Hello,

Our laboratory works with square mirror-glass panes of 250 x 250 x 4 mm, about 0.6 kg each. Today people carry, turn and inspect them by hand. We would like one gantry robot that does this over a work table. We need one machine only.

Three heads must handle panes: one carries 2 kg and turns its pane through a full circle, the other two carry 1 kg each. Two more heads carry cameras of up to 1 kg over them. All five must move independently. With the others parked aside, each handling head should cover at least 850 x 600 mm and lift 175 mm, and each camera should travel 1.4 m along the machine. Travel along the machine is at 300 mm/s; lifting may be slow. Panes should be set down to within 1 mm.

The machine must fetch panes itself from a loading place behind it, 1.7 m to the right of the table's middle.

The table should be at least 1.8 m wide and 0.9 m deep, with its top at 950 mm to match our benches. People work at its front, where we want places for four panes and a round pot, at least 175 mm in bore and 190 mm deep, on which we clamp our own lid by hand.

The bay is 4.2 m wide, 2.8 m deep and 2.6 m high, including everything that moves. The room is dry and heated. The machine has to come in through ordinary doors in parts, and should stay under 400 kg. It gets one 230 V socket and 900 W of installed supplies.

Trained staff will stand beside it, so we need stop buttons at both ends of the front and at the rear. A stop must not drop a pane.

The budget is a laboratory's, so cost matters. We expect to change things later with our own tools.

Kind regards

---

## What the brief really loads

The panes are light. The difficulty is five heads that share one room. The heaviest moving unit is the turning head with its bridge: an estimated 42.5 kg plus 2 kg of payload. Reaching 300 mm/s in 0.3 s takes 1 m/s², so about 45 N plus friction. Stiffness, reach and parking space therefore decide more than strength.

## Five bridges on two levels

Five heads on one beam would all share its position along the machine, so each head gets its own bridge. On a single level the five bridges would fill 1478 mm of the 2050 mm between the posts and leave 572 mm of travel, short of the 850 mm asked. I put the three handling bridges on rails at 1205 and 1505 mm and the two camera bridges on rails at 1805 mm. The lower bridges then have 992 mm of travel and the upper ones 1630 mm, each with its neighbours parked. The price is that the cameras look down from above and cannot reach the table.

The turning head needs its own layout. Half a pane's diagonal is 177 mm. Hung beside a 156 mm wide carriage, the pane's centre would sit about 255 mm off the carriage's middle. Instead, two carriages 508 mm apart are tied together and the head hangs between them on four tubes.

## Frame and rails

A welded steel frame would not pass the doors and is hard to change. The frame is bolted from anodised 45 x 45 aluminium profile, sawn and drilled, on five posts.

Ground guide rails along the machine would need a straight beam under their whole length. I use six stainless square tubes, 44.45 x 2 mm, which span freely and are their own running surface. The largest single load on the tubes comes from the wide bridge with its head at one end: about 28 kg, or 275 N, on two tubes. With I = 102 000 mm⁴, sag is F L³ / 48 E I = 137 x 2032³ / (48 x 193 000 x 102 000) = 1.2 mm at mid-span, and about 1.9 mm with the other two lower bridges close beside it. The bellows cups absorb the change in height, but uneven sag also tilts the heads and shifts a pane sideways.

Across the machine the heads run on 22.2 x 1.5 mm stainless tubes standing on a corner. A 3.5 kg camera head bends its single tube by about 0.3 mm over 932 mm.

## Carriages from sheet, clamps from the printer

For one machine, nothing may need tooling. Carriage plates and decks are routed from 10 mm polycarbonate and roller cheeks from 20 mm. This weighs less than half as much as aluminium of the same thickness and is easy to rework. Ball bearings on M8 bolts run above and below each rail, and the lower bolts sit in slots to set the preload. Flanged spacers spread the bolt load on the plastic. Liquid thread lock would crack polycarbonate, so locked screws have a dry patch.

Tube clamps, trucks and sliders are printed in PETG. Housings and brackets that carry warm motors are ASA. The frame's brackets are laser-cut steel, bent and mostly zinc plated.

## Pulling along a fixed belt

A moving belt loop needs a return run for every bridge. Here the T5 belt stands still and each bridge pulls itself along it, with a 20-tooth pulley between two idlers. The two camera bridges can then share a belt. A turn is 100 mm, so 300 mm/s is only 180 rpm.

I count half of each motor's holding torque, so 2.5 N m gives 1.25 x 2π / 0.1 = 79 N. Each bridge has a motor at both ends to keep it square.

- Wide bridge: 129 N against about 45 N.
- Other handling bridges: 157 and 101 N against about 20 N.
- Camera bridges: 57 N against about 11 N.
- Across the machine: 17 N for a 3.5 kg narrow head, 35 N for the 18.5 kg wide one. At 1 m/s² they need 3.5 and 18.5 N.

Friction comes on top of each need, and the masses are estimates.

## Lifting without a brake

A belt lift would fall when a stop cuts the power. A Tr8 x 2 screw has a lead of 0.09 per unit of circumference, just below the friction of 0.1 to 0.15 usual for greased metal, so it should lock itself. Vibration narrows that margin: holding at full load without power is to be tested, and a screw that creeps needs a motor brake. Half of 0.42 N m at about 25 % efficiency gives some 165 N; I rate it at 150 N. A narrow head lifts less than 2 kg. The turning head has two screws, 300 N together, while the entire head with payload weighs 181 N. At 20 mm/s a 200 mm stroke takes ten seconds.

Each 40 mm cup holds 42 N. That is about four times the weight on the 1 kg heads, and the same on the 2 kg head with its two cups.

## Turning the pane

A crossed roller bearing carries a hollow spindle, so the hoses pass through the middle from a rotary union. An 18-tooth printed pinion drives an 84-tooth wheel hobbed from acetal. Torque is 0.275 x 84/18 x 0.9 = 1.2 N m. With a 2 kg pane the inertia is about 0.04 kg m²; reaching 180 degrees/s in 0.2 s takes 0.6 N m.

## Fetching from the right

Two 45 x 90 profiles behind the rear posts run 1250 mm past the frame to a post of their own. A tall shuttle rolls on them and carries a fork that reaches 400 mm in under the rear rails. The pane's centre gets to 1898 mm right of the middle. The shuttle moves only while the fork is drawn back. Its 50 N faces an estimated 21 kg.

## A plastic table that can grow

The top is routed from 20 mm polyethylene, which is kind to glass. Over 2040 mm it grows about 3 mm for 10 degrees, so it is screwed down only near its middle and lies free on the beams elsewhere. It has 5 mm free at each side. The pot is steel tube in a clamping ring with four swing bolts.

## Power, cables and stops

Motors, screws, bearings, chains, pumps, cameras and supplies are bought. Each bridge has one cable of six cores in drag chains, carrying two 24 V rails and a bus to identical driver boards. Four stop buttons drop two contactors ahead of the motor supply. The logic supply stays on, so the pumps keep running.

## Putting it together

The frame is bolted and levelled first, then come the table, pot and rails. Each lower carriage arrives as an outer half with its rollers and any drive, and is closed from inside; the upper ones get their drives on top. Heads go in from above with their tubes, and clamps close on the tube ends. Belts, trays, chains, shuttle and electrics follow. A lower drive comes out with its carriage half, and belts are re-tensioned by a screw at their ends.

## Check against the brief

- Independent heads: met, each has its own axes, but bridges on one level cannot pass each other, and the control keeps a lowered camera clear of the bridges below.
- Handling area: met as travel, at least 992 x 682 mm with the neighbours parked, once the hose loop named below is rerouted; missed over the table. At most the front 106 mm of the turning head's area and 246 mm of the other two lie over it. The rest is over the open frame behind, where the fork hands panes in, and the front pane places are loaded by hand. A second top must close that frame as far as the rear posts, on beams still to be worked out.
- Lift: the axes have at least 200 mm. A pane on a 1 kg head rises 177 mm from the table plus what its cup draws in, less up to 1.9 mm of rail sag and the gap kept before the hard stop. So 175 mm has to be measured; if it falls short, the stem and the column must be shortened.
- Camera travel: met, 1630 mm.
- Payloads and 300 mm/s: met by calculation; to be tested at full mass.
- Full turn: met, ±180 degrees.
- Setting down within 1 mm: to be tested. There are no encoders, a full motor step is 0.5 mm, and 0.4 mm of gear play becomes 0.6 mm at a pane's corner. A full step of the turn motor is another 1.2 mm there. That adds up to 2.3 mm, so the motors run in microsteps, and the control ends every turn slowly from the same side, to take up the play. The tilt from the rails' sag comes on top and has to be worked out.
- Loading place: reach met, 1898 mm. Picking up is missed: the fork has no lift, so a pane must be laid on it there. It needs a short powered one, whose stroke and clearance have to be worked out.
- Table: met, 2040 mm wide and 1020 mm deep at 950 mm, with the four pane places in the front row. The rear edge runs straight through, as a notch of 190 mm there would leave only 830 mm.
- Pot: met, 193 mm bore, 221 mm deep.
- Bay: met without the guards, 3.76 m wide with the shuttle at its right end, 2.51 m deep over the fork drive, 2.30 m high. That leaves the guards 0.44 m of width and 0.29 m of depth; whether the light curtain fits depends on its distance.
- Doors: met, in parts; the longest is a 3.39 m rail.
- Mass: met without the guards, on an estimate of 300 kg; adding up the assemblies comes nearer 348 kg. The second top adds some 33 kg and leaves 19 kg for the guards, the battery and the fork's lift. Missed with them: 7 m² of 4 mm polycarbonate across the rear alone weighs 34 kg, so the excess must be saved elsewhere. To be weighed.
- Installed supplies: met, 750 + 120 + 25 = 895 W. Their losses come on top at the socket.
- Stop buttons: met, at both ends of the front and at the rear. The rear one is on the left side, 3 m from the loading place, so a fourth sits on the end post there. Holding a pane in a stop: met by the circuit for the vacuum, open for the screws until they are tested. In a mains failure only the check valves hold the vacuum; to be tested. The logic supply needs a backup battery, its size still to be worked out. It must leave out the safety relay, or the contactors would stay closed and the motors could start by themselves when the mains return.
- Cost: not costed; the parts must be priced and the sum put to the buyer before release.
- Later changes: met, the frame and carriages are bolted from profile and sheet that hand tools can saw and drill.

There is no fence, so the risk assessment must settle who stands where. Fixed screens must keep people out of reach, at the front between the posts, behind the pane places and the pot, with the loose tray on the table moved back. Their frames have to be worked out: held only at the posts, 4 mm of polycarbonate 1140 mm high would bend 10 x 2050³ / (48 x 2350 x 6080) = 126 mm under a push of 10 N. At the loading place a light curtain must drop the contactors; its distance has to be worked out, as the shuttle rolls on without power.

Weak spots still open: the rails have no wipers, and need them or a set cleaning interval. Printed clamps may creep and need retightening, at an interval that a trial under load must give. Camera heads resist rolling on their single tube only by offset rollers and a 118 N spring, which must be checked by calculation with a 1 kg camera. The hose loop of one handling head stops it passing the turning head when the two bridges stand close, so the loop must be rerouted.

The model that follows doesn't have the second top, the guards with their light curtain, the battery, the fork's lift or the rerouted hose loop yet, and I will not release it without them.

design.py (build123d, millimetres) builds the pieces and their assembly, and ends with product, the parts list, where each made piece names the folder of its shop programs. Its other words: bodies: what moves as one, the first standing still; joins: how the copies of a body hold; joints: a tree, each at 0 in the pose drawn; stops: copies that meet at the end of a range; couples: gears, screws, belts and cables; cables: drawn only; order: each copy with the way it comes from, and how far; show: about six seconds of the product at work; yearly: how many are made in a year; spec: the ratings, loads, sizes and flows of such a product; drives: what moves each axis; tools: tool points with their payload. Part 1 of 6:

FILE: design.py
"""Five-bridge Cartesian gantry over a plastic table, with a shuttle behind it."""

import math
from collections import defaultdict

from build123d import *


# Holes
CLEAR = {3: 3.4, 4: 4.5, 5: 5.5, 6: 6.6, 8: 9, 12: 13.5}  # ISO 273 medium
PILOT, SMALL_PILOT = 2.8, 1.9  # for tapping screws 3.5 and 2.2
ACCESS = 8  # lets a driver through
EDGE_BREAK = 1  # chamfer on the corners of printed blocks

PROFILE, PROFILE_R, CORE = 45, 3, 10.2
HALF = PROFILE / 2
LIP = 6
SLOT_SIDE = [(5.1, 22.5), (5.1, 16.5), (7.5, 16.5), (7.5, 20.5), (10.5, 20.5), (10.5, 12), (6.5, 8)]
VOID, VOID_PITCH = 8, 33
CORE_TAP, FOOT_TAP = 28, 42
LIGHT_PROFILE = 30
BAR, BAR_CORE, BAR_TAP = 20, 4.2, 13  # 20 series, slot 6
BAR_SLOT_SIDE = [(3, 10), (3, 8.2), (5.5, 8.2), (5.5, 6.6), (2.9, 4)]

# Frame
SPAN = 2050
INSIDE = SPAN / 2
POST_X, OUTSIDE = INSIDE + HALF, INSIDE + PROFILE
FRONT_Y, REAR_Y = -170, 1100
POST_FOOT, POST_TOP = 40, 2090
SIDE_LENGTH = REAR_Y - FRONT_Y - PROFILE
RAIL, RAIL_WALL, RAIL_R, RAIL_LENGTH = 44.45, 2, 3, SPAN - 1
RAIL_PITCH = 300
RAIL_Z = [1205 + level * RAIL_PITCH for level in range(3)]
TABLE_Z, TABLE_T = 950, 20
TABLE_BEAM_Z = TABLE_Z - TABLE_T - HALF
SIDE_Z = [z - RAIL / 2 + HALF for z in RAIL_Z]  # flush with the rails' undersides
TOP_BEAM_Z, TIE_Z = 1943.5, 895
BELT_POST_FACE, TRAY_POST_FACE, UPRIGHT_LENGTH = 49.5, 26, RAIL_PITCH - PROFILE
UPRIGHT_Y = (BELT_POST_FACE + HALF, TRAY_POST_FACE + HALF)
TABLE_BEAM_Y, ARM_LENGTH = 270, 470
NOSE_Y = FRONT_Y - PROFILE - ARM_LENGTH
RIB_X = (-235, 500)  # two more arms under the overhang
BRACE_REACH, BRACE_SEAT, BRACE_BORE = 265, 9, 14
BRACE_LENGTH = BRACE_REACH * math.sqrt(2)
SEAT_IN, SEAT_PITCH, SEAT_REACH, SEAT_W, SEAT_T, SEAT_NUTS = 9, 22, 17, 40, 4.76, (-30, 10)
NUT_BAR = (36, 15.875, 6.35)  # in each end of a rail, whose wall is too thin for a thread
SEAT_BLOCK, SEAT_BLOCK_BOLT = (15.875, 38.1, 45), 32  # under the rear rails
THIN, THICK = 1.9, 3.04  # sheet steel
ANGLE_W, ANGLE_HOLE, ANGLE_END = 40, 36, 19
ARM_STRAP, ARM_STRAP_BOLTS = (210, 40, 4.76), [k * PROFILE for k in range(-2, 3)]  # ties an outer arm to the side beam, across the post
CORNER_L, CORNER_W, CORNER_H, CORNER_TIP, CORNER_START = 105, 45, 42, 10, 6
CORNER_TIE_SCREWS, CORNER_SIDE_SCREW = (47, 90), (28, TIE_Z + HALF - TABLE_BEAM_Z)
CLEAT_L, CLEAT_BACK, CLEAT_PITCH, CLEAT_TAB = 102, 15, 70, (33, 12)
TIE_CLEATS = [422 + k * 106 for k in range(5)]
POST_SCREWS = {-1: (1167, 1330), 1: (1267, 1389)}  # in the front posts' inner slots

# Table
TABLE_W, TABLE_FRONT, TABLE_REAR, TABLE_R, TABLE_PILOT = 2040, -705, 315, 12, 12
PANE, PANE_T, PANE_PLAY, PANE_LAP, PANE_R = 250, 4, 1.5, 8, 7
WINDOW_PITCH = 345
WINDOWS = [(-752 + k * WINDOW_PITCH, -450) for k in range(4)] + [(745, 70)]
TABLE_SCREWS = [(x, y) for x in (-60, 60) for y in (FRONT_Y - PROFILE, FRONT_Y + PROFILE)]  # close together, so that the top can grow
RING_AT, RING_D, RING_T, RING_CIRCLE, RING_TAP, RING_STEP, RING_PLAY = (775, -445), 250, 9.53, 114, 6.3, 2, 0.4
CAN_D, CAN_WALL, CAN_LENGTH, CAN_PLAY = 203.2, 5, 215, 0.8
COLLAR_D, COLLAR_WALL, COLLAR_H, COLLAR_SCREW, CAN_GAP = 215.9, 5.9, 45, 22, 8
PAD, PAD_R, PAD_T = 290, 70, 40
BEAD_ROOM = 5.5  # under the ring, for its weld
SWING_SLOT, SWING_DEPTH, SWING_D, SWING_L, SWING_PIN, KNOB_UP = 11, 14, 8, 40, 30, 25
SWING_CIRCLE, SWING_EYE_D, SWING_EYE_T, SWING_CORNER = 117, 18, 9, 3.5  # DIN 444 M8: the eyes lie outside the ring's weld
SWING_LEANS = (45, 45, 63, 63)  # open, each bolt rests on the end of its pocket; the front ones lie further out
SWING_OVER = 19  # this far past upright, a bolt meets the end of the ring's notch
MAT_AT, MAT_W, MAT_L, MAT_H, MAT_T = (-745, 0), 410, 620, 15, 1.21
LOOSE_AT, LOOSE_LENGTH = (-595, -255), 1030

# Roller blocks
BLOCK_W, BLOCK_H, BLOCK_T, BLOCK_IN = 130, 100, 20, 24
BLOCK_OUT = BLOCK_IN + BLOCK_T
ROLLER_D, ROLLER_W, ROLLER_BORE = 22, 7, 8  # bearing 608
SIDE_ROLLER_D, SIDE_ROLLER_W, SIDE_ROLLER_HUB = 19, 6, 10
BOLT_X, BOLT_Z, BOLT_HOLE, BOLT_SLOT = 52, 33.25, 8.2, 10  # the lower bolts lie in slots, which set the preload
AXLE_X, AXLE_Y, AXLE_D, AXLE_HOLE = 26, (RAIL + SIDE_ROLLER_D) / 2, 6, 6.2
AXLE_LEAN = (AXLE_HOLE - AXLE_D) / 2  # the side rollers are preloaded, so their axles lie against the outer side of the holes
SLOT_L, SLOT_W, SLOT_Z = 40, 10.2, 12
SPACER_D, SPACER_BORE, SPACER_L = 12, 8.2, BLOCK_IN - ROLLER_W / 2
SPACER_FLANGE = (20, 3)  # bears on the plastic; the roller bolts' nuts are tightened to 4 N m
BUFFER_D, BUFFER_H, BUFFER_STUD, BUFFER_TAP = 15, 15, 10, 12
X_BUFFER_D, X_BUFFER_H = 20, 20  # 7 proud of the plates; a bridge at full speed and pull takes 3.3
PLATE_W, PLATE_T, PLATE_R, PLATE_END, PLATE_TOP = 156, 10, 3, 53, 147
PLATE_OUT = BLOCK_OUT + PLATE_T
CARRIAGE_HALF = BLOCK_W / 2 + X_BUFFER_H
BUFFER_POSTS, POST_FLATS = {(4, -1): 40, (5, -1): 40, (6, -1): 20, (6, 1): 20}, 10  # by bridge and side: they carry the buffers out past a column, tab or bracket

# Belts, T5 x 16, and the omega drive: x along the belt, y toward it, z toward the motor
BELT_PITCH, BELT_W, BELT_BACK, TOOTH_H, TOOTH_ROOT, TOOTH_TIP = 5, 16, 1, 1.2, 2.65, 1.8
BELT_Y, BELT_STEP = 36, 60
LONG_BELT, TOP_BELT, Y_BELT = 2055, 2040, 945  # drawn tight to 130, 85 and 35 N, over the drives' peak pull
PULLEY_TEETH, PULLEY_OD, PULLEY_W, PULLEY_Y, PULLEY_START, PULLEY_HUB = 20, 31, 16.5, -12, 5.5, 6
JOURNAL_L, OUTBOARD_D, OUTBOARD_W = {"X": 16, "Y": 14}, 16, 5  # a pin in the pulley's free end runs in a bearing in the housing
JOURNAL_PLAY = 0.03  # the pin is ISO 2338 h8: retaining compound holds it in the pulley's H7 bore, and it slides into its bearing
IDLER_D, IDLER_W, IDLER_HUB, IDLER_X = 34, 18, 20, 20.5
IDLERS = [(side * IDLER_X, BELT_Y - IDLER_D / 2) for side in (-1, 1)]
PILLARS = [(side * 36, -19) for side in (-1, 1)]
HOUSING_W, HOUSING_BOTTOM, HOUSING_FLOOR, HOUSING_ROOM, HOUSING_SINK, HOUSING_TAP = 86, -23, -12, 40, 5, 12
HOUSING_WINDOW = (26, 17)
HOUSING_SCREWS = [(x, z) for x in (-37, 0, 37) for z in (-12.5, 12.5)]
MOTOR_FACE, MOTOR_PLATE_T, MOTOR_PLATE_Y = 22, 6.35, (-40.5, 27)
HOUSING_TOP = MOTOR_FACE - MOTOR_PLATE_T
NEMA23 = dict(side=56.4, pitch=47.14, hole=5.1, pilot=38.1, boss=1.6, shaft=8, reach=21, front=5, rear=11, corner=4)
NEMA17 = dict(side=42.3, pitch=31, hole=3, pilot=22, boss=2, shaft=5, reach=24, front=8, rear=9, corner=4.5)
SHAFT_FLAT = 0.5
MOTOR_LENGTH = {"Long motor": 100, "Medium motor": 70, "Short motor": 51, "Y motor": 48, "Z motor": 40, "Lift motor": 40, "Fork motor": 40}
CLAMP_GRIP, CLAMP_BOSS, CLAMP_W, CLAMP_T, CLAMP_BACK, CLAMP_TAP = 25, 20, 31.75, 12.7, 7, 14
GROOVE_W, GROOVE_L, GROOVE_DEPTH = 2.8, 19, 1.3
CLAMP_SCREWS = [(-CLAMP_GRIP / 2, side * 12.25) for side in (-1, 1)]
TENSIONER_W, TENSIONER_FOOT, TENSIONER_LEG, TENSIONER_PITCH = 36, 42, 24, 18
BELT_STAND = BELT_POST_FACE - BELT_Y
ANCHOR_D, ANCHOR_H, ANCHOR_EYE, ANCHOR_FLOOR, ANCHOR_SEAT, ANCHOR_BORE = 15.875, 88, 48.3, 38, 6.3, 9.5
ANCHOR_REACH = 32.5  # from an anchor's axis to the end of its belt
STUD_D, STUD_L, STUD_IN, STUD_ROOM = 8, 115, 12, 17  # the top belt's right end is folded round a stud, between two pairs of nuts
FOLD_NECK, FOLD_L, FOLD_TIE, FOLD_T = 22.5, 75, 25, 2 * BELT_BACK + TOOTH_H
CABLE_TIE = (4.8, 1.2)

# Bridges and heads: heights from the middle of the (lower) Y tube
Y_TUBE, Y_TUBE_WALL, Y_TUBE_R = 22.225, 1.5, 2
BRIDGE_GAP = REAR_Y - 2 * PLATE_OUT
Y_TUBE_LENGTH = BRIDGE_GAP - 0.2  # shut in between the end plates
VEE_W, VEE_H, VEE_T, VEE_SPLIT, VEE_PINCH = 64, 38, 30, 1, 24
VEE_SCREWS = [(side * 13, -27) for side in (-1, 1)]
LEDGE_END, LEDGE_TOP, LEDGE_T = 58, -12, 10
JAW_W, JAW_H, JAW_PINCH, JAW_PINCH_Y = 32, 80, 33, 21  # the wide bridge's clamps are split upright
JAW_SCREWS = [(20, side * 24) for side in (-1, 1)]
DUCT_SEAT, BRIDGE_DUCT, BRIDGE_DUCT_Y = 54, (25, 30, 780), 580  # along the top of bridge 4
Y_TRAY, Y_TRAY_X = (31.75, 12.7, 1.5), 53
TRUCK_HALF, TRUCK_H, TRUCK_L, TRUCK_CLEAR, TRUCK_BUFFER, TRUCK_SOLE = 26, 48, 100, 2, 32, 30
TRUCK_SCREW_Y, TRUCK_SCREW_H, TRUCK_TAP, TRUCK_SLOT = 30, 41, 13, 8  # the lower truck's screws lie in slots, which set the preload
TRUCK_ROLLERS = [(1, -34), (1, 34), (-1, -23), (-1, 23)]  # side, place along the tube
TRUCK_STAGGER = 6  # the rollers run this far off the middle of the tube's faces, so that a head cannot roll
DRAW_X, DRAW_L, DRAW_SPRING = 20.5, 135, (1.6, 8, 16.5, 7)  # on a single tube a spring draws the trucks together: wire, coil, fitted length, turns
SOLE_T, SOLE_SCREWS = 5, [(x, y) for x in (-19, 19) for y in (-43, 43)]  # under such a head's lower truck, where it takes the draw rod's nut
HEAD_BACK = -TRUCK_HALF - PLATE_T
HEAD_W, HEAD_END, HEAD_EAR = 100, 50, (-60, -14, 4)
Y_DRIVE_X, Y_BELT_H = BLOCK_OUT - TRUCK_HALF, 125
Y_BELT_X = Y_DRIVE_X + BELT_Y
Y_LIMIT = PLATE_OUT + VEE_T + BUFFER_H + TRUCK_L / 2
Z_STROKE = 200
SCREW_MOTORS = {"Z motor": ("Lead", 2, 300), "Lift motor": ("Lift", 2, 370), "Fork motor": ("Fork", 8, 500)}  # Tr8: the screw's name, lead and length
Z_X, Z_SCREW_Y, Z_RAIL_Y, STEM_Y = -58, 26, -18, -42
Z_RAIL_L, Z_RAIL_H, Z_RAIL_PITCH, Z_BLOCK_L, Z_BLOCK_W, Z_BLOCK_TOP, Z_BLOCK_PITCH = 275, 132.5, 25, 45.4, 27, 13, 20  # MGN12H
Z_RAIL_SCREWS = [Z_RAIL_H + k * Z_RAIL_PITCH for k in (-5, -2, 0, 2, 5)]
Z_FOOT_TOP, Z_FOOT_T, Z_FOOT_W, Z_FOOT_SCREW = 18, 40, 36, 0
BEARING_SHOULDER, BEARING_PLAY = 2, 0.4  # its shaft lines a bearing up while the epoxy sets
SLIDER_T, SLIDER_H, SLIDER_Y, SLIDER_WING, SLIDER_WING_END = 22, 40, (-54, 10), 12, 40
SLIDER_FACE = HEAD_BACK - Z_BLOCK_TOP
Z_BRACKET_H, Z_BRACKET_T, Z_BRACKET_W, Z_FIX = Z_FOOT_TOP + Z_STROKE + SLIDER_H, 20, 44, 7
NUT_CIRCLE, NUT_FLANGE, NUT_SINK = 16, 3.5, 6.4
STEM_D, STEM_WALL, STEM_L, STEM_TOP, STEM_TAP = 12.7, 2, 274, 43, 9
CRANK_L = 299  # a lifted pane passes 14 under the carriages; at the end of the stroke the cup's nipple stays 5 over the table
CRANK_OFFSET, CRANK_ANGLE, CRANK_R, CRANK_FOOT, CRANK_TURN = 40, 45, 32, 26, 250  # brings the cup forward, to the row of the rear window
ROD_D, ROD_L, ROD_X, ROD_TAP, ROD_WING = 7.938, STEM_L - STEM_TOP, (-104, -82), 10, 20  # two rods stay a camera's stem
STAY_X, STAY_W, STAY_HOLE, STAY_SHADE = (-116, -46), 30, 10, (36, 37)  # their bracket, whose flange shades the lens from the light bars
COLUMN_X, COLUMN_ENDS, COLUMN_SCREWS = -100, (-237, 233), (10, 30)  # head 4; heights from its slider's underside
COLUMN_FOOT, COLUMN_CUP_Y = (25.4, 62, 19.05), -80
WING_W, WING_H, WING_TIP, WING_SCREWS, WING_CLIP = 60, 46, 14, (10, 34), (-28, 9)  # the gusset on its top; the holes are measured down from there
G18, G18_CORE, G18_PITCH, G18_L = 9.73, 8.8, 0.907, 7.5  # ISO 228 G1/8
TALL_HEAD, PUMP_H, VALVE_H, PUMP_PITCH, PUMP_TAB = 460, 405, 442, 74, 4
VALVE, PUMP_PORT, VALVE_PORT = (60, 26, 34), (-38, 9, 22), (-38, -8, 22)
LOOP_D, LOOP_REACH, LOOP_H = 10, -300, 365  # the sleeved hose of head 3
HOSE_D, HOSE_CLIP, HOSE_ARCH, CLIP_REACH, CLIP_T = 6, (-43, 285), 435, 14, 2
SWITCH_W, SWITCH_T, SWITCH_ENDS, SWITCH_EYE, SWITCH_PITCH, SWITCH_PILOT = 8, 10, (-8, 28), 22, 9.5, 7  # inductive home switch
SWITCH_GAP, FLAG_L, FLAG_W, FLAG_LEAD = 1.2, 24, 10, 15  # it passes over its flag, and meets it this far before the stop
SWITCH_OVER = THIN + SWITCH_GAP + SWITCH_W / 2
X_EYE = (-(BLOCK_W + SWITCH_T) / 2, BLOCK_IN + BLOCK_T / 2 - SWITCH_EYE)
X_SWITCH_H, LEAD_HOLE = RAIL / 2 + SWITCH_OVER, 6.5
HOME_LANES = {1: (1, 1), 3: (0, 1), 4: (0, -1), 5: (2, -1), 6: (2, -1)}  # where a bridge's flags lie: the rail, its top or underside
SWITCH_TABS = {5: ("Red switch tab", 1), 6: ("Blue switch tab", -1)}  # the upper bridges' switches look up from either side of a tab's wall
TAB_L, TAB_H, TAB_WALL = 36, (-45, -25), 10
Y_SWITCH, Z_SWITCH = (-50, LEDGE_TOP + SWITCH_OVER), (Z_RAIL_Y + (Z_BLOCK_W + SWITCH_W) / 2 + SWITCH_GAP, 222)  # the Z switch sees the side of the rail's block
BOARD_W, BOARD_H, BOARD_T, BOARD_R, BOARD_STAND, BOARD_HOLE = 96, 72, 1.6, 2, 6, 3.2
BOARD_HOLES = [(x, y) for x in (-44, 44) for y in (-32, 32)]
CARRIAGE_BOARD, HEAD_BOARD_H = (-22, 105), 240
SOCKETS = {"in": (22, 29), "out": (-22, 29), "motor a": (22, -30), "motor b": (-22, -30), "switch a": (42, -15), "switch b": (42, -3), "load": (-42, -10), "gripper": (42, 11)}
MAST, MAST_WALL, MAST_FOOT, MAST_SCREWS = 19.05, 1.5, 55, (65, 85)  # the heads pass under the tray
MAST_X = Y_BELT_X
LOW_PIN, HIGH_PIN, MAST_END, CROSS_SCREW = 200, 310, 15, 180
LIGHT_X, LIGHT_H, LOW_LIGHT_H, CROSS_H = 68, 200, 237, 44
LED_L, LED_W, LED_PITCH = 900, 10, 50
CABLE_HOLE, WIDE_CABLE_H, TAG_AT = 14, 241, (-76, -38, 88)
TIE_MOUNTS, TIE_MOUNT = [(side * 57, 88) for side in (-1, 1)], 20
MOTOR_PLUG, MOTOR_PLUG_AT = (24, 18, 12), (-66, 66)
TONGUE_X, TONGUE_TOP, SIDE_BRACKET_SCREWS = 40, 135, [(71, 100), (71, 122)]  # behind the mast of an upper carriage
LONG_BRACKET, LONG_BRACKET_NOTCH = ((64.5, 105), (-40, 134)), (70, 5)  # the notch clears the Y tray
GUSSET_BRACKET = [(64.5, 90), (76, 90), (100, 140), (100, 148), (64.5, 148)]
SIDE_FLANGE, SPLITTER, SPLITTER_H = 18, (22, 36, 16), 120  # each bracket carries its bridge's cable splitter; on bridges 3 and 4 it sits behind the mast
SIDE_BRACKETS = {5: ("Long bracket", (88, 114)), 6: ("Gusset bracket", (88, 130))}

# Wide bridge: carriages 1 and 2 are tied together, and carry one head between their tubes
WIDE_GAP, TIE_BAR_END, TIE_BAR_H, TIE_BAR_T, TIE_BAR_UP, TIE_MAST_X = 508, 80, 31.75, 6.35, 41, -16
TIE_MAST_SCREWS, TIE_BAR_Y, TIE_LEAD_H = (TIE_BAR_UP - 8, TIE_BAR_UP + 8), -PLATE_OUT - SPACER_L, 63
WIDE_HEAD_L, WIDE_HEAD_END, WIDE_TRUCK_Y = 240, 62, 60
WIDE_Y_LIMIT = Y_LIMIT + WIDE_TRUCK_Y
WIDE_Y_SWITCH, WIDE_FLAG_LEAD = (-110.5, JAW_H / 2 + SWITCH_OVER), 7
CROWN_W, CROWN_H, CROWN_T, CROWN_WINDOW = WIDE_GAP + 2 * HEAD_BACK, RAIL_PITCH + HEAD_END, 20, (190, 130)
CROWN_SCREWS, CROWN_TAP = (-100, -40, 40, 100), 18
KNEE_W, KNEE_FOOT, KNEE_T, KNEE_SCREWS, KNEE_TOP_SCREW = 55, 28, 30, (290, 325), 38
LIFT_STROKE, LIFT_AT, LIFT_HOLE, LIFT_RAIL_Y, LIFT_RAIL_FOOT = 225, (137, 96), 24, -80, -40
LIFT_RAIL_H = LIFT_RAIL_FOOT + Z_RAIL_L / 2
LIFT_RAIL_SCREWS = [LIFT_RAIL_H + k * Z_RAIL_PITCH for k in range(-5, 4, 2)]
LIFT_STOP, LIFT_SWITCH = (11, 18), (Z_SWITCH[0] - Z_RAIL_Y + LIFT_RAIL_Y, 192)  # the switch sees the steel body of the rail's block before the top stop
LIFT_LEAD_H, BUS_HOLE = 166, (70, HEAD_BOARD_H + SOCKETS["in"][1])
# The stage that the wide head lifts: heights from the underside of its lower deck
STAGE_TOP, DECK_W, DECK_POST, DECK_POST_TAP = 131, 406, (22.225, 38.1, 84), 17
DECK_POST_X = WIDE_GAP / 2 + SLIDER_FACE - DECK_POST[0] / 2
UPPER_DECK = PLATE_T + DECK_POST[2]
DECK_TOP = UPPER_DECK + PLATE_T
LIFT_BLOCK_H = LIFT_RAIL_FOOT + Z_BLOCK_L / 2 + LIFT_STROKE - STAGE_TOP
DECK_BAR, DECK_BAR_Y, DECK_BAR_SCREWS = (290, 9.525, 19.05), 114, (-110, 0, 110)
TURN_D, TURN_OD, TURN_B, TURN_PITCH, TURN_ROLLER, TURN_INNER, TURN_OUTER, TURN_SINK = 35, 95, 15, 66, 6, 45, 83, 4.4  # crossed roller bearing 35 x 95 x 15
SPINDLE_D, SPINDLE_BORE, SPINDLE_L, SPINDLE_FLANGE, SPINDLE_TAP, SPINDLE_PORT = 34.95, 16, 74, (56, 24), 15.5, (10, 48)
GEAR_MODULE, GEAR_HELIX, GEAR_PRESSURE, GEAR_W, GEAR_H, BACKLASH = 2.5, 30, 20, 25, 46, 0.4
WHEEL_TEETH, PINION_TEETH, PINION_ANGLE, PINION_HUB = 84, 18, 195, (20, 10)
DRUM_D, DRUM_WALL, DRUM_L, DRUM_PLAY, DISC_TAP = 215.9, 5, 48, 0.2, 11  # the drum centres the wheel, so it is turned inside and outside
EARS, EAR_NOTCH, EAR_H, EAR_FACE, EAR_SCREW = 8, (36, 47, 11), 45, 114, 17  # they hold the wheel on the drum
MOTOR_SPACER, MOTOR_WINDOW = (10, 5.2, 18), 45
TURN_FLAG, TURN_SWITCH_ANGLE = 70, -90  # a screw in the drum's disc passes the home switch
TURN_SWITCH = TURN_FLAG + (5 + SWITCH_W) / 2 + SWITCH_GAP
GRIPPER, GRIPPER_TURN, GRIPPER_SCREW, GRIPPER_SINK = (220, 76.2, 28.575), 74, 12.75, (10, 35)
RIB_PITCH, RIB_POCKETS, RIB_POCKET, RIB_DEPTH = 33, 6, (26, 64, 8), 6
GRIPPER_CUPS, ELBOW_H, ELBOW_REACH = (-2 * RIB_PITCH, 2 * RIB_PITCH), 22, 18
UNION_D, UNION_H, UNION_FLANGE, UNION_PITCH, UNION_NECK = 45, 55, (68, 4), 57, (24, 16)
STAGE_BOARD, STAGE_PUMP, STAGE_VALVE, STAGE_ARCH = (-52, -78), (105, -92), (105, -48), 490

# Trays and drag chains
TRAY_W, TRAY_H, TRAY_WALL, TRAY_FRONT = 95.25, 22.225, 2, -73
TRAY_Y = TRAY_FRONT + TRAY_W / 2
TRAY_Z = (1596, 1727, TOP_BEAM_Z + HALF + SPACER_L)
TRAY_SCREW_Y = (-15, 7)
TRAY_BRACKET = (42, 49, 50)  # wide, long, high
GUSSET, GUSSET_START, GUSSET_OUT = (46, 12), 6, 6  # depth at the root and at the tip
GUSSET_HOLES, BRACKET_SLOT = [(14, 16), (30, 16)], (20, 31)  # the slot's length and middle
CHAIN_W, CHAIN_H, CHAIN_PITCH, CHAIN_WALL, CHAIN_RUN, CHAIN_FIX = 22, 26, 30, 2, 2070, 18
CHAIN_LUG, CHAIN_EYE, BUS_D = 4, 18, 8  # pin and nut end inside the chain, beside its cable of 6 x 0.75 mm2
LANES = (8.75, -14, -37, -59.4)
LOW_RISE = RAIL_Z[1] + LOW_PIN - TRAY_Z[0] - TRAY_WALL - CHAIN_H / 2
HIGH_RISE, HIGH_BEND = RAIL_Z[2] + HIGH_PIN - TRAY_Z[2] - TRAY_WALL - CHAIN_H / 2, 90
Y_CHAIN_W, Y_CHAIN_H, Y_CHAIN_RUN, Y_CHAIN_TAB = 15, 14, 930, 3
Y_CHAIN_X = Y_DRIVE_X + AXLE_Y
Y_CHAIN_LOW = LEDGE_TOP + Y_TRAY[2] + Y_CHAIN_H / 2
Y_CHAIN_RISE = Y_BELT_H + HOUSING_BOTTOM - Y_CHAIN_H / 2 - Y_CHAIN_LOW
Y_CHAIN_END = -12

# Shuttle
STUB_LENGTH = 90
SHUTTLE_BAY, END_TIE_Z = 1250, (1710, 2050)  # the rails run on to the right, to a post of their own
END_X = POST_X + SHUTTLE_BAY
SHUTTLE_ENDS, SHUTTLE_RUN = (-POST_X, END_X), 2 * OUTSIDE + SHUTTLE_BAY
SHUTTLE_BELT, SHUTTLE_CHAIN_RUN = round(END_X + POST_X - 2 * ANCHOR_REACH), 3300
SHUTTLE_Y, SHUTTLE_Z = REAR_Y + PROFILE + STUB_LENGTH, (145, 1850)
SHUTTLE_BLOCKS = (-690, -105)
TALL_H, TALL_SLOT_Z = 140, 35
TALL_BOLT_Z, TALL_AXLE_Y = PROFILE + ROLLER_D / 2, HALF + SIDE_ROLLER_D / 2
SHORT_SPACER_L = BLOCK_IN - ROLLER_W - SPACER_L / 2
STRAP_ENDS, STRAP_H, STRAP_T = (-785, 215), 50.8, 6.35
STILE_X, WIDE_STILE_X, SHUTTLE_MAST_X = (-570, 198), 30, -768
STRAP_Z = (SHUTTLE_Z[0] + TALL_BOLT_Z, SHUTTLE_Z[1] - TALL_BOLT_Z)
STILE_END, SHUTTLE_PIN_Z, SHUTTLE_LANE, SHUTTLE_REACH = 25, 2230, REAR_Y + 30, 1400
SHUTTLE_RISE = SHUTTLE_PIN_Z - POST_TOP - TRAY_WALL - CHAIN_H / 2
SHUTTLE_FLAG_LEAD = 4
SHUTTLE_BOARD, SHUTTLE_PLATE_W, SHUTTLE_PLATE_Z, SHUTTLE_SWITCH_H = (0, 116), 124, (36, 160), PROFILE + SWITCH_OVER
STILE_Y = BLOCK_OUT + STRAP_T + LIGHT_PROFILE / 2
FORK_STROKE, FORK_Y, FORK_Z, FORK_BEAM, FORK_BOLT = 400, -43, 1130, (101.6, 9.525), 40  # a fork hands panes in under the rear rails
FORK_LONGER = FORK_STROKE - Z_STROKE  # its drive is a head's Z axis, laid on its side
FORK_RAIL_H = Z_RAIL_H + FORK_LONGER / 2
FORK_RAIL_SCREWS = [FORK_RAIL_H + k * Z_RAIL_PITCH for k in range(-9, 8, 2)]
FORK_T, FORK_W, FORK_PRONG, FORK_ROOT, FORK_NECK, FORK_PEG = 6.35, 276, 36, (-125, 360), (118, 26), (130, 110)

# Side panel, electrics and monitor
PANEL_T, PANEL_Y, PANEL_Z = 6, (FRONT_Y - HALF, REAR_Y + HALF), (890, 2130)
PANEL_STAND = 20
PANEL_FACE = -OUTSIDE - PANEL_STAND - PANEL_T
PANEL_BOLTS = [(y, z) for y in (FRONT_Y, REAR_Y) for z in (1000, 1560, 2050)]
PANEL_WINDOWS, PANEL_WINDOW = [(TRAY_Y, z + 15) for z in (TRAY_Z[0], TRAY_Z[2])], (110, 30)
DUCTS, DUCT_L, DUCT_W, DUCT_H, DUCT_SCREW = [(10, 1280), (330, 1320), (495, 1200)], 560, 50, 60, 240
SUPPLY_AT, SUPPLY, SUPPLY_PITCH = (220, 965), (250, 41, 127), 180
BOX_AT, BOX, BOX_WALL, BOX_R, BOX_ENTRY = (710, 1300), (360, 200, 150), 3, 8, 110  # holds all that is wired for 230 V
BOX_FEET = [(a * 150, b * 75) for a in (-1, 1) for b in (-1, 1)]
BOX_POSTS = [(a * (BOX[0] / 2 - BOX_R), b * (BOX[1] / 2 - BOX_R)) for a in (-1, 1) for b in (-1, 1)]
GLAND_D, RESET_D, RESET_AT, ENTRY_PLAY = 16, 22, (BOX[0] / 2, -62, 95), 0.3
DIN_RAILS, DIN_L, DIN_SCREW, DIN_GAP = [(700, 1015), (700, 1115), BOX_AT], 330, 157, 12  # EN 60715, 35 x 7.5
REAR_STOP, STOP_BOX, STOP_PITCH = (1020, 1380), 68, 54
LEFT_STOP_X, RIGHT_STOP_Y, STOP_PLATE_SCREWS = -830, -730, (85, 115)  # two more at the table's front edge, and one on the end post
CORD_D, CORD_CLIP = 8, (860, 905)
PANEL_UNITS = {"Regeneration clamp": ((30, 112, 76), [(895 + k * 42, 1010) for k in range(5)]), "Distribution block": ((44, 76, 50), [(238, 1090)])}  # size and places
UNIT_EAR, UNIT_SCREW = 12, 7
EARTH_Z, LUG_T, LUG_REACH, LOCK_WASHER_T, CONTACT_WASHER_D = 850, 0.8, 11.3, 1.2, 18
MONITOR_W, MONITOR_H, MONITOR_T, MONITOR_BEZEL, MONITOR_Z, MONITOR_TURN = 560, 338, 45, 22, 1646, 23
VESA = 100  # VESA MIS-D, M4
ARM_T, ARM_H, ARM_R, ARM_FOOT, ARM_REACH, ARM_PAD, ARM_ANGLE = 4.76, 120, 6, 52, 268, 140, 50
ARM_VESA, ARM_BOLT_PITCH = 78, 80

# Each bridge, by the number of its first carriage, as it stands: x, y, how far the tool is lowered, housing, (motor, belt, motor side) front and rear, chain loop, lane
# A chain's upper run lies to the right of its pin, so the bridge further right takes the lane nearer the masts, and no pin crosses another's chain
BRIDGES = {
    1: (-860, 320, 5, "Blue housing", ("Long motor", 1, -1), ("Medium motor", 1, -1), "Long chain loop", 3),
    3: (342, 880, 10, "Green housing", ("Long motor", -1, 1), ("Long motor", -1, 1), "Tight chain loop", 1),
    4: (730, 690, 10, "Blue housing", ("Medium motor", 0, -1), ("Medium motor", 0, -1), "Short chain loop", 0),
    5: (12, 480, 182, "Blue housing", ("Short motor", None, 1), ("Short motor", None, 1), "Rising chain loop", 2),
    6: (420, 900, 10, "Blue housing", ("Short motor", None, 1), ("Short motor", None, 1), "Arched chain loop", 1),
}
WIDE, LOWER, UPPER = 1, (1, 3, 4), (5, 6)
CLEAR_FIRST = {1: {"Y1": 200}, 6: {"X6": -200, "Y6": -300}}  # head 1 stands over the loose profile and head 6 over head 3; they step aside before they lower their tools
# Chain loops: bend radius, sweep, straight length up to the pin
LOOPS = {
    "Tight chain loop": (LOW_RISE / 2, 180, 0),
    "Short chain loop": (LOW_RISE / 2, 180, 15),
    "Long chain loop": (LOW_RISE / 2, 180, 150),
    "Rising chain loop": (HIGH_BEND, 90, HIGH_RISE - HIGH_BEND),
    "Arched chain loop": (HIGH_BEND, 210, (HIGH_BEND * (1 + math.cos(math.radians(30))) - HIGH_RISE) / math.sin(math.radians(30))),
}

# Standard fasteners: head diameter, head height, key
CAP_HEAD = {2: (3.8, 2, 1.5), 3: (5.5, 3, 2.5), 4: (7, 4, 3), 5: (8.5, 5, 4), 6: (10, 6, 5), 8: (13, 8, 6)}
BUTTON_HEAD = {4: (7.6, 2.2, 2.5), 5: (9.5, 2.75, 3), 6: (10.5, 3.3, 4), 12: (21, 6.6, 8)}
NUT = {3: (5.5, 2.4), 4: (7, 3.2), 5: (8, 4.7), 6: (10, 5.2), 8: (13, 6.8), 12: (18, 10.8)}
WASHER_T, SMALL_WASHER_T, LARGE_WASHER_T = 1.6, 1, 2.5
INSERT = {4: (5.6, 4), 5: (6.4, 9.5), 6: (8, 10)}  # heat-set inserts: hole, length; the knurl, 0.7 larger, is melted into the wall

X, Y, Z = Vector(1, 0, 0), Vector(0, 1, 0), Vector(0, 0, 1)
ON_BASE = (Align.CENTER, Align.CENTER, Align.MIN)
SIDES = (-1, 1)


# ---------------------------------------------------------------- features


def on(point, z=Z, x=None):
    """The place at a point whose z, and x if given, lie along these ways."""
    z = Vector(z).normalized()
    if x is None:
        x = X if abs(z.X) < 1e-6 else Y if abs(z.Y) < 1e-6 else Z.cross(z)
    return Location(Plane(origin=point, x_dir=x, z_dir=z))


def polar(radius, degrees, centre=(0, 0)):
    return centre[0] + radius * math.cos(math.radians(degrees)), centre[1] + radius * math.sin(math.radians(degrees))


def brick(xs, ys, zs, mode=Mode.ADD):
    with Locations((sum(xs) / 2, sum(ys) / 2, sum(zs) / 2)):
        Box(*(abs(b - a) for a, b in (xs, ys, zs)), mode=mode)


def boss(d, z0, z1, points=((0, 0),), mode=Mode.ADD):
    with Locations(*[(x, y, z0) for x, y in points]):
        Cylinder(d / 2, z1 - z0, align=ON_BASE, mode=mode)


def bore(d, depth, points, way):
    """Holes that start at the points and run along a way."""
    with Locations(*[on(point, way) for point in points]):
        Cylinder(d / 2, depth, align=ON_BASE, mode=Mode.SUBTRACT)


def field(xs, ys, radius=0, mode=Mode.ADD):
    with Locations((sum(xs) / 2, sum(ys) / 2)):
        if radius:
            RectangleRounded(xs[1] - xs[0], ys[1] - ys[0], radius, mode=mode)
        else:
            Rectangle(xs[1] - xs[0], ys[1] - ys[0], mode=mode)


def outline(points, mode=Mode.ADD):
    points = [tuple(point)[:2] for point in points]
    turn = sum(a[0] * b[1] - a[1] * b[0] for a, b in zip(points, points[1:] + points[:1]))
    Polygon(*(points if turn > 0 else points[::-1]), align=None, mode=mode)


def holes(d, points):
    with Locations(*points):
        Circle(d / 2, mode=Mode.SUBTRACT)


def slots(length, width, points, turn=0):
    with Locations(*points):
        SlotOverall(length, width, rotation=turn, mode=Mode.SUBTRACT)


def span(size, middle=0):
    return middle - size / 2, middle + size / 2


def square(pitch, centre=(0, 0)):
    return [(x, y) for x in span(pitch, centre[0]) for y in span(pitch, centre[1])]


def turned(points):
    """A body of revolution about z from (radius, z) points."""
    with BuildPart() as piece:
        with BuildSketch(Plane.XZ):
            outline(points)
        revolve(axis=Axis.Z)
    return piece.part


def beside(path, distance):
    """The line that runs left of a path of straight pieces."""
    ways = [(Vector(b) - Vector(a)).normalized() for a, b in zip(path, path[1:])]
    lefts = [Z.cross(way) for way in ways]
    return [Vector(point) + (a + b) * (distance / (1 + a.dot(b))) for point, a, b in zip(path, lefts[:1] + lefts, lefts + lefts[-1:])]


def bent_section(path, thickness, radius, plane):
    """Sheet that lies left of a path, with this inner radius at each bend."""
    other = beside(path, thickness)
    with BuildSketch(plane) as section:
        outline([*path, *other[::-1]])
        for k in range(1, len(path) - 1):
            left = (Vector(path[k]) - Vector(path[k - 1])).cross(Vector(path[k + 1]) - Vector(path[k])).Z > 0
            for corner, inner in ((other[k], left), (Vector(path[k]), not left)):
                fillet(section.vertices().sort_by_distance(corner)[0], radius if inner else radius + thickness)
    return section.sketch


# ---------------------------------------------------------------- frame


def slot_outline(side):
    return [*side, *[(-x, y) for x, y in side[::-1]]]


def profile_section(cells=1, size=PROFILE):
    """T-slot section across x; a second cell lies above the first."""
    k = size / PROFILE
    slot = [(x * k, y * k) for x, y in slot_outline(SLOT_SIDE)]
    with BuildSketch(Plane.YZ) as section:
        RectangleRounded(size, cells * size, PROFILE_R * k)
        for middle, turns in [(0, (0, 90, 180, 270))] if cells == 1 else [(size / 2, (0, 90, 270)), (-size / 2, (90, 180, 270))]:
            with Locations(*[Location((0, middle), turn) for turn in turns]):
                outline(slot, Mode.SUBTRACT)
            holes(CORE * k, [(0, middle)])
            with Locations(*square(VOID_PITCH * k, (0, middle))):
                Rectangle(VOID * k, VOID * k, mode=Mode.SUBTRACT)
        if cells == 2:
            web = [(x * k, (HALF - y) * k) for x, y in SLOT_SIDE[-2:]]
            outline(slot_outline([*web[::-1], *[(x, -y) for x, y in web]]), Mode.SUBTRACT)
    return section.sketch


def bar_section():
    with BuildSketch(Plane.YZ) as section:
        RectangleRounded(BAR, BAR, 1.5)
        with PolarLocations(0, 4):
            outline(slot_outline(BAR_SLOT_SIDE), Mode.SUBTRACT)
        Circle(BAR_CORE / 2, mode=Mode.SUBTRACT)
    return section.sketch


# Lengths of 45 x 45 along x from 0: length, depth of the M12 thread at each end, access holes along y and along z
MEMBERS = {
    "front_post": (POST_TOP - POST_FOOT, (FOOT_TAP, 0), [z - POST_FOOT for z in (TABLE_BEAM_Z, *SIDE_Z, TOP_BEAM_Z)], [TABLE_BEAM_Z - POST_FOOT]),
    "rear_post": (POST_TOP - POST_FOOT, (FOOT_TAP, CORE_TAP), [z - POST_FOOT for z in (TABLE_BEAM_Z, *SIDE_Z, TOP_BEAM_Z, *[z + HALF for z in SHUTTLE_Z])], [z - POST_FOOT for z in (TIE_Z, *END_TIE_Z)]),
    "end_post": (POST_TOP - POST_FOOT, (FOOT_TAP, CORE_TAP), [z + HALF - POST_FOOT for z in SHUTTLE_Z], [z - POST_FOOT for z in END_TIE_Z]),
    "end_tie": (SHUTTLE_BAY - PROFILE, (CORE_TAP, CORE_TAP), [], []),
    "side_beam": (SIDE_LENGTH, (CORE_TAP, CORE_TAP), [], [y - FRONT_Y - HALF for y in (-BELT_Y, *UPRIGHT_Y)]),
    "table_side_beam": (SIDE_LENGTH, (CORE_TAP, CORE_TAP), [TABLE_BEAM_Y - FRONT_Y - HALF], []),
    "cross_beam": (SPAN, (CORE_TAP, CORE_TAP), [x + INSIDE for x in RIB_X], []),
    "front_beam": (2 * OUTSIDE, (0, 0), [x + OUTSIDE for x in (-POST_X, *RIB_X, POST_X)], []),
    "table_arm": (ARM_LENGTH, (CORE_TAP, CORE_TAP), [], []),
    "upright": (UPRIGHT_LENGTH, (CORE_TAP, CORE_TAP), [], []),
    "stub": (STUB_LENGTH, (CORE_TAP, CORE_TAP), [], []),
}


def member(length, taps, across_y, across_z):
    with BuildPart() as piece:
        extrude(profile_section(), amount=length, dir=X)
        for depth, x, way in zip(taps, (0, length), (X, -X)):
            if depth:
                bore(12, depth, [(x, 0, 0)], way)
        if across_y:
            bore(ACCESS, PROFILE, [(x, -HALF, 0) for x in across_y], Y)
        if across_z:
            bore(ACCESS, PROFILE, [(x, 0, -HALF) for x in across_z], Z)
    return piece.part


def make_front_post():
    return member(*MEMBERS["front_post"])


def make_rear_post():
    return member(*MEMBERS["rear_post"])


def make_end_post():
    return member(*MEMBERS["end_post"])


def make_end_tie():
    return member(*MEMBERS["end_tie"])


def make_side_beam():
    return member(*MEMBERS["side_beam"])


def make_table_side_beam():
    return member(*MEMBERS["table_side_beam"])


def make_cross_beam():
    return member(*MEMBERS["cross_beam"])


def make_front_beam():
    return member(*MEMBERS["front_beam"])


def make_table_arm():
    return member(*MEMBERS["table_arm"])


def make_upright():
    return member(*MEMBERS["upright"])


def make_stub():
    return member(*MEMBERS["stub"])


def make_knee_brace():
    with BuildPart() as brace:
        extrude(profile_section(), amount=BRACE_LENGTH / 2 + PROFILE, both=True)
        for side in SIDES:
            end, out = Vector(side * BRACE_LENGTH / 2, 0, 0), Vector(side, 0, 1).normalized()
            split(bisect_by=Plane(origin=end, z_dir=out), keep=Keep.BOTTOM)
            bore(CLEAR[8], PROFILE, [end], -out)
            bore(BRACE_BORE, PROFILE, [end - out * BRACE_SEAT], -out)
    return brace.part


def make_shuttle_rail():
    with BuildPart() as rail:
        extrude(Pos(-OUTSIDE, 0, 0) * profile_section(2), amount=SHUTTLE_RUN, dir=X)
        bore(CLEAR[12], PROFILE, [(x, -HALF, HALF) for x in SHUTTLE_ENDS], Y)
    return rail.part


def make_loose_profile():
    with BuildPart() as piece:
        extrude(profile_section(2), amount=LOOSE_LENGTH / 2, both=True)
    return piece.part


def tube_section(size, wall, radius, plane=Plane.YZ):
    with BuildSketch(plane) as section:
        field(span(size), span(size), radius)
        field(span(size - 2 * wall), span(size - 2 * wall), max(radius - wall, 0), Mode.SUBTRACT)
    return section.sketch


RAIL_HOLES = [(side * (INSIDE - SEAT_IN), y, -RAIL / 2) for side in SIDES for y in span(SEAT_PITCH)]


def make_x_rail():
    with BuildPart() as rail:
        extrude(tube_section(RAIL, RAIL_WALL, RAIL_R), amount=RAIL_LENGTH / 2, both=True)
        bore(CLEAR[5], RAIL_WALL, RAIL_HOLES, Z)
    return rail.part


def make_nut_bar():
    with BuildPart() as bar:
        Box(*NUT_BAR, align=ON_BASE)
        boss(5, 0, NUT_BAR[2], [(x, 0) for x in span(SEAT_PITCH)], Mode.SUBTRACT)
    return bar.part


def make_rail_seat():
    """Lies under a side beam, whose inner face is at x = 0, and carries a front rail on its tongue."""
    with BuildPart() as seat:
        with BuildSketch() as plan:
            field((2, PROFILE - 2), (SEAT_NUTS[0] - SEAT_W / 4, SEAT_W / 2))
            field((-SEAT_REACH, HALF), span(SEAT_W))
            fillet(plan.vertices(), 3)
            holes(CLEAR[5], [(-SEAT_IN, y) for y in span(SEAT_PITCH)] + [(HALF, y) for y in SEAT_NUTS])
        extrude(amount=SEAT_T)
    return seat.part


def make_rail_seat_block():
    thick, wide, high = SEAT_BLOCK
    with BuildPart() as seat:
        brick((-thick, 0), span(wide), (-high, 0))
        bore(CLEAR[5], high, [(-SEAT_IN, y, 0) for y in span(SEAT_PITCH)], -Z)
        bore(CLEAR[8], thick, [(0, 0, -SEAT_BLOCK_BOLT)], -X)
    return seat.part


def equal_angle(hole):
    leg = hole + ANGLE_END
    with BuildPart() as angle:
        extrude(bent_section([(0, leg), (0, 0), (leg, 0)], THICK, THICK, Plane.XZ), amount=ANGLE_W / 2, both=True)
        bore(CLEAR[5], THICK, [(hole, 0, 0)], Z)
        bore(CLEAR[5], THICK, [(0, 0, hole)], X)
    return angle.part


def make_angle():
    return equal_angle(ANGLE_HOLE)


def make_table_angle():
    return equal_angle(HALF)

def make_arm_strap():
    with BuildPart() as strap:
        with BuildSketch():
            RectangleRounded(*ARM_STRAP[:2], PLATE_R)
            holes(CLEAR[8], [(x, 0) for x in ARM_STRAP_BOLTS])
        extrude(amount=ARM_STRAP[2])
    return strap.part


CORNER_WEB = [(CORNER_L, CORNER_START), (CORNER_L, CORNER_TIP), (CORNER_TIP, CORNER_W), (CORNER_START, CORNER_W), (CORNER_START, CORNER_START)]


def make_left_corner_bracket():
    """The web lies on z = 0; one flange runs along the rear tie, the other along the side beam."""
    path = [(0, CORNER_H), (0, 0), (CORNER_TIP, 0)]
    with BuildPart() as bracket:
        with BuildSketch():
            outline(CORNER_WEB)
        extrude(amount=THIN)
        extrude(bent_section(path, THIN, THIN, Plane.YZ.offset(CORNER_START)), amount=CORNER_L - CORNER_START, dir=X)
        extrude(bent_section(path, THIN, THIN, Plane.XZ.offset(-CORNER_START)), amount=CORNER_W - CORNER_START, dir=Y)
        bore(CLEAR[5], THIN, [(x, 0, HALF) for x in CORNER_TIE_SCREWS], Y)
        bore(CLEAR[5], THIN, [(0, *CORNER_SIDE_SCREW)], X)
    return bracket.part


def make_right_corner_bracket():
    with BuildPart() as bracket:
        add(make_left_corner_bracket())
        mirror(about=Plane.XZ, mode=Mode.REPLACE)
    return bracket.part


def make_cleat():
    """Its tab hooks over the edge of a profile whose slot lies along x."""
    wide, high = CLEAT_TAB
    with BuildPart() as cleat:
        with BuildSketch():
            field(span(CLEAT_L), span(2 * CLEAT_BACK), PLATE_R)
            holes(CLEAR[5], [(x, 0) for x in span(CLEAT_PITCH)])
        extrude(amount=THIN)
        extrude(bent_section([(0, 0), (HALF + THIN, 0), (HALF + THIN, high)], THIN, THIN, Plane.YZ), amount=wide / 2, both=True)
    return cleat.part


def make_stop_plate():
    with BuildPart() as plate:
        with BuildSketch():
            field((-STOP_BOX / 2, STOP_PLATE_SCREWS[1] + ANGLE_W / 4), span(ANGLE_W), PLATE_R)
            holes(CLEAR[4], [(x, 0) for x in span(STOP_PITCH)])
            holes(CLEAR[5], [(x, 0) for x in STOP_PLATE_SCREWS])
        extrude(amount=THICK)
    return plate.part


def make_belt_bracket():
    with BuildPart() as bracket:
        extrude(bent_section([(0, TENSIONER_LEG), (0, 0), (TENSIONER_FOOT, 0)], THICK, THICK, Plane.XZ), amount=TENSIONER_W / 2, both=True)
        bore(CLEAR[5], THICK, [(HALF, y, 0) for y in span(TENSIONER_PITCH)], Z)
        bore(CLEAR[5], THICK, [(0, 0, BELT_STAND)], X)
    return bracket.part


def make_left_tray_bracket():
    """The shelf lies on z = 0 along x; the back and the gusset rise from it."""
    wide, long, high = TRAY_BRACKET
    with BuildPart() as bracket:
        section = bent_section([(-wide / 2, 0), (wide / 2 + GUSSET_OUT, 0), (wide / 2 + GUSSET_OUT, high)], THIN, THIN, Plane.YZ.offset(GUSSET_START))
        extrude(section, amount=long - GUSSET_START, dir=X)
        with BuildSketch(Plane.XZ):
            outline([(GUSSET_START, GUSSET[0]), (long, GUSSET[1]), (long, high), (GUSSET_START, high)])
        extrude(amount=wide, both=True, mode=Mode.SUBTRACT)
        extrude(bent_section([(0, high), (0, 0), (long, 0)], THIN, THIN, Plane.XZ), amount=wide / 2, both=True)
        bore(CLEAR[5], THIN, [(TRAY_POST_FACE - y, 0, 0) for y in TRAY_SCREW_Y], Z)
        with BuildSketch(Plane.YZ):
            with Locations((0, BRACKET_SLOT[1])):
                SlotOverall(BRACKET_SLOT[0], CLEAR[5], rotation=90)
        extrude(amount=THIN, mode=Mode.SUBTRACT)
        bore(CLEAR[4], THIN, [(x, wide / 2 + GUSSET_OUT, z) for x, z in GUSSET_HOLES], -Y)
    return bracket.part


def make_right_tray_bracket():
    with BuildPart() as bracket:
        add(make_left_tray_bracket())
        mirror(about=Plane.XZ, mode=Mode.REPLACE)
    return bracket.part


def channel_section(wide, high, wall):
    with BuildSketch(Plane.YZ) as section:
        field(span(wide), (0, high))
        field(span(wide - 2 * wall), (wall, high), mode=Mode.SUBTRACT)
    return section.sketch


def make_cable_tray():
    with BuildPart() as tray:
        extrude(channel_section(TRAY_W, TRAY_H, TRAY_WALL), amount=OUTSIDE, both=True)
        bore(CLEAR[5], TRAY_WALL, [(side * POST_X, y - TRAY_Y, 0) for side in SIDES for y in TRAY_SCREW_Y], Z)
        bore(CLEAR[3], TRAY_WALL, [(CHAIN_FIX - CHAIN_RUN / 2, y - TRAY_Y, 0) for y in LANES], Z)
    return tray.part


def make_rear_tray():
    with BuildPart() as tray:
        extrude(Pos(-OUTSIDE, 0, 0) * channel_section(TRAY_W, TRAY_H, TRAY_WALL), amount=SHUTTLE_RUN, dir=X)
        bore(CLEAR[12], TRAY_WALL, [(x, 0, 0) for x in (POST_X, *SHUTTLE_ENDS)], Z)
        bore(CLEAR[3], TRAY_WALL, [(CHAIN_FIX - CHAIN_RUN / 2, SHUTTLE_LANE - REAR_Y, 0)], Z)
    return tray.part


def make_belt_anchor():
    """A screw inside holds it down, so its eye can be turned toward the belt"""
    with BuildPart() as anchor:
        add(sleeve(ANCHOR_D, CLEAR[5], ANCHOR_H))
        boss(ANCHOR_BORE, ANCHOR_FLOOR, ANCHOR_H, mode=Mode.SUBTRACT)
        bore(CLEAR[5] + 0.5, ANCHOR_D, [(-ANCHOR_D / 2, 0, ANCHOR_EYE)], X)
        bore(ANCHOR_BORE, ANCHOR_D, [(ANCHOR_SEAT, 0, ANCHOR_EYE)], X)
    return anchor.part


ARM_KNEE = polar(ARM_REACH, ARM_ANGLE, (ARM_FOOT, 0))
ARM_PATH = [(0, 0), (ARM_FOOT, 0), ARM_KNEE, polar(ARM_PAD, -MONITOR_TURN, ARM_KNEE)]
ARM_PAD_MIDDLE = polar(ARM_VESA, -MONITOR_TURN, ARM_KNEE)
VESA_PLACE = Pos(ARM_PAD_MIDDLE[0], 0, ARM_PAD_MIDDLE[1]) * Rot(0, MONITOR_TURN, 0)


def make_monitor_bracket():
    with BuildPart() as bracket:
        extrude(bent_section(ARM_PATH, ARM_T, ARM_R, Plane.XZ), amount=ARM_H / 2, both=True)
        bore(CLEAR[8], ARM_T, [(HALF, y, 0) for y in span(ARM_BOLT_PITCH)], Z)
        with Locations(VESA_PLACE):
            boss(CLEAR[4] + 0.5, 0, ARM_T, square(VESA), Mode.SUBTRACT)
    return bracket.part


PANEL_FIXINGS = [(y, SUPPLY_AT[1]) for y in span(SUPPLY_PITCH, SUPPLY_AT[0])] + [(REAR_STOP[0], z) for z in span(STOP_PITCH, REAR_STOP[1])]
UNIT_FIXINGS = [(y, z + side * (size[1] / 2 + UNIT_SCREW)) for size, places in PANEL_UNITS.values() for y, z in places for side in SIDES]


def make_side_panel():
    """Drawn in the frame's y and z."""
    with BuildPart() as panel:
        with BuildSketch():
            field(PANEL_Y, PANEL_Z, 10)
            holes(CLEAR[8] + 2, PANEL_BOLTS)
            slots(*PANEL_WINDOW, PANEL_WINDOWS)
            holes(CLEAR[4], PANEL_FIXINGS)
            holes(4, [(BOX_AT[0] + y, BOX_AT[1] + z) for y, z in BOX_FEET] + UNIT_FIXINGS)
            holes(4, [(y, z + side * DUCT_SCREW) for y, z in DUCTS for side in SIDES] + [(y + side * DIN_SCREW, z) for y, z in DIN_RAILS for side in SIDES] + [CORD_CLIP])
        extrude(amount=PANEL_T)
    return panel.part


# ---------------------------------------------------------------- table


def make_table_top():
    with BuildPart() as top:
        with BuildSketch() as plan:
            field(span(TABLE_W), (TABLE_FRONT, TABLE_REAR))
            fillet(plan.vertices(), TABLE_R)
            with Locations(*WINDOWS):
                RectangleRounded(PANE - 2 * PANE_LAP, PANE - 2 * PANE_LAP, PANE_R, mode=Mode.SUBTRACT)
            holes(CAN_D + CAN_PLAY, [RING_AT])
            holes(CLEAR[5], [polar(RING_CIRCLE, turn, RING_AT) for turn in range(0, 360, 90)])
        extrude(amount=TABLE_T)
        with BuildSketch(Plane.XY.offset(TABLE_T)):
            with Locations(*WINDOWS):
                RectangleRounded(PANE + 2 * PANE_PLAY, PANE + 2 * PANE_PLAY, PANE_R)
        extrude(amount=-PANE_T, mode=Mode.SUBTRACT)
        boss(PILOT, 0, TABLE_PILOT, TABLE_SCREWS, Mode.SUBTRACT)
    return top.part


def make_pane():
    with BuildPart() as pane:
        with BuildSketch():
            RectangleRounded(PANE, PANE, PANE_R - PANE_PLAY)
        extrude(amount=PANE_T)
    return pane.part


PIN_POCKET = (SWING_PIN + SWING_D + 0.5, SWING_D + 0.1)


def swing_beds():
    """Pockets for the swing bolts' eyes and for their pins, each with its depth"""
    with BuildSketch(Plane.XY.offset(PAD_T)) as eyes:
        for k, lean in enumerate(map(math.radians, SWING_LEANS)):
            inner, outer = CAN_D / 2 - SWING_SLOT, SWING_CIRCLE + SWING_D / 2 * (math.tan(lean) + 1 / math.cos(lean))
            with Locations(polar((inner + outer) / 2, 90 * k)):
                RectangleRounded(outer - inner, SWING_SLOT, SWING_CORNER, rotation=90 * k)
    with BuildSketch(Plane.XY.offset(PAD_T)) as pins:
        with PolarLocations(SWING_CIRCLE, 4):
            SlotOverall(*PIN_POCKET, rotation=90)
    return (eyes.sketch, SWING_DEPTH), (pins.sketch, SWING_D)


def make_ring_pad():
    with BuildPart() as pad:
        with BuildSketch():
            RectangleRounded(PAD, PAD, PAD_R)
            holes(CAN_D + CAN_PLAY, [(0, 0)])
            holes(CLEAR[5], [polar(RING_CIRCLE, turn) for turn in range(45, 360, 90)])
        extrude(amount=PAD_T)
        boss(CAN_D + 2 * BEAD_ROOM, PAD_T - BEAD_ROOM, PAD_T, mode=Mode.SUBTRACT)
        for sketch, depth in swing_beds():
            extrude(sketch, amount=-depth, mode=Mode.SUBTRACT)
    return pad.part


def make_clamping_ring():
    with BuildPart() as ring:
        with BuildSketch():
            Circle(RING_D / 2)
            holes(CAN_D + RING_PLAY, [(0, 0)])
            with PolarLocations(RING_D / 2, 4):
                RectangleRounded(RING_D - 2 * RING_CIRCLE + SWING_SLOT + 1, SWING_SLOT + 2, 2, mode=Mode.SUBTRACT)
        extrude(amount=RING_T)
        bore(5, RING_TAP, [(*polar(RING_CIRCLE, turn), 0) for turn in range(45, 360, 90)], Z)
    return ring.part


COLLAR_WAYS = [Vector(*polar(1, turn)) for turn in (200, 320, 80)]


def make_can():
    with BuildPart() as can:
        boss(CAN_D, 0, CAN_LENGTH - RING_STEP)
        boss(CAN_D - 2 * CAN_WALL, 0, CAN_LENGTH, mode=Mode.SUBTRACT)
        for way in COLLAR_WAYS:
            bore(5, CAN_D, [(0, 0, COLLAR_SCREW - CAN_GAP)], way)
    return can.part


def make_can_collar():
    with BuildPart() as collar:
        boss(COLLAR_D, 0, COLLAR_H)
        boss(COLLAR_D - 2 * COLLAR_WALL, 0, COLLAR_H, mode=Mode.SUBTRACT)
        for way in COLLAR_WAYS:
            bore(CLEAR[5], COLLAR_D, [(0, 0, COLLAR_SCREW)], way)
    return collar.part


def make_can_bottom():
    with BuildPart() as bottom:
        boss(COLLAR_D - COLLAR_WALL, 0, THICK)
    return bottom.part


def make_black_tray():
    rim = [(-MAT_W / 2, MAT_H), (-MAT_W / 2, 0), (MAT_W / 2, 0), (MAT_W / 2, MAT_H)]
    back = [(-MAT_L / 2, 0), (MAT_L / 2, 0), (MAT_L / 2, MAT_H)]
    with BuildPart() as tray:
        extrude(bent_section(rim, MAT_T, MAT_T, Plane.XZ.offset(MAT_L / 2)), amount=MAT_L - 3 * MAT_T, dir=Y)
        extrude(bent_section(back, MAT_T, MAT_T, Plane.YZ), amount=MAT_W / 2 - 3 * MAT_T, both=True)
    return tray.part


# ---------------------------------------------------------------- carriages


def bolt_holes(heights, reach=BOLT_Z):
    holes(BOLT_HOLE, [(side * BOLT_X, h + reach) for side in SIDES for h in heights])
    slots(BOLT_SLOT, BOLT_HOLE, [(side * BOLT_X, h - reach) for side in SIDES for h in heights], 90)
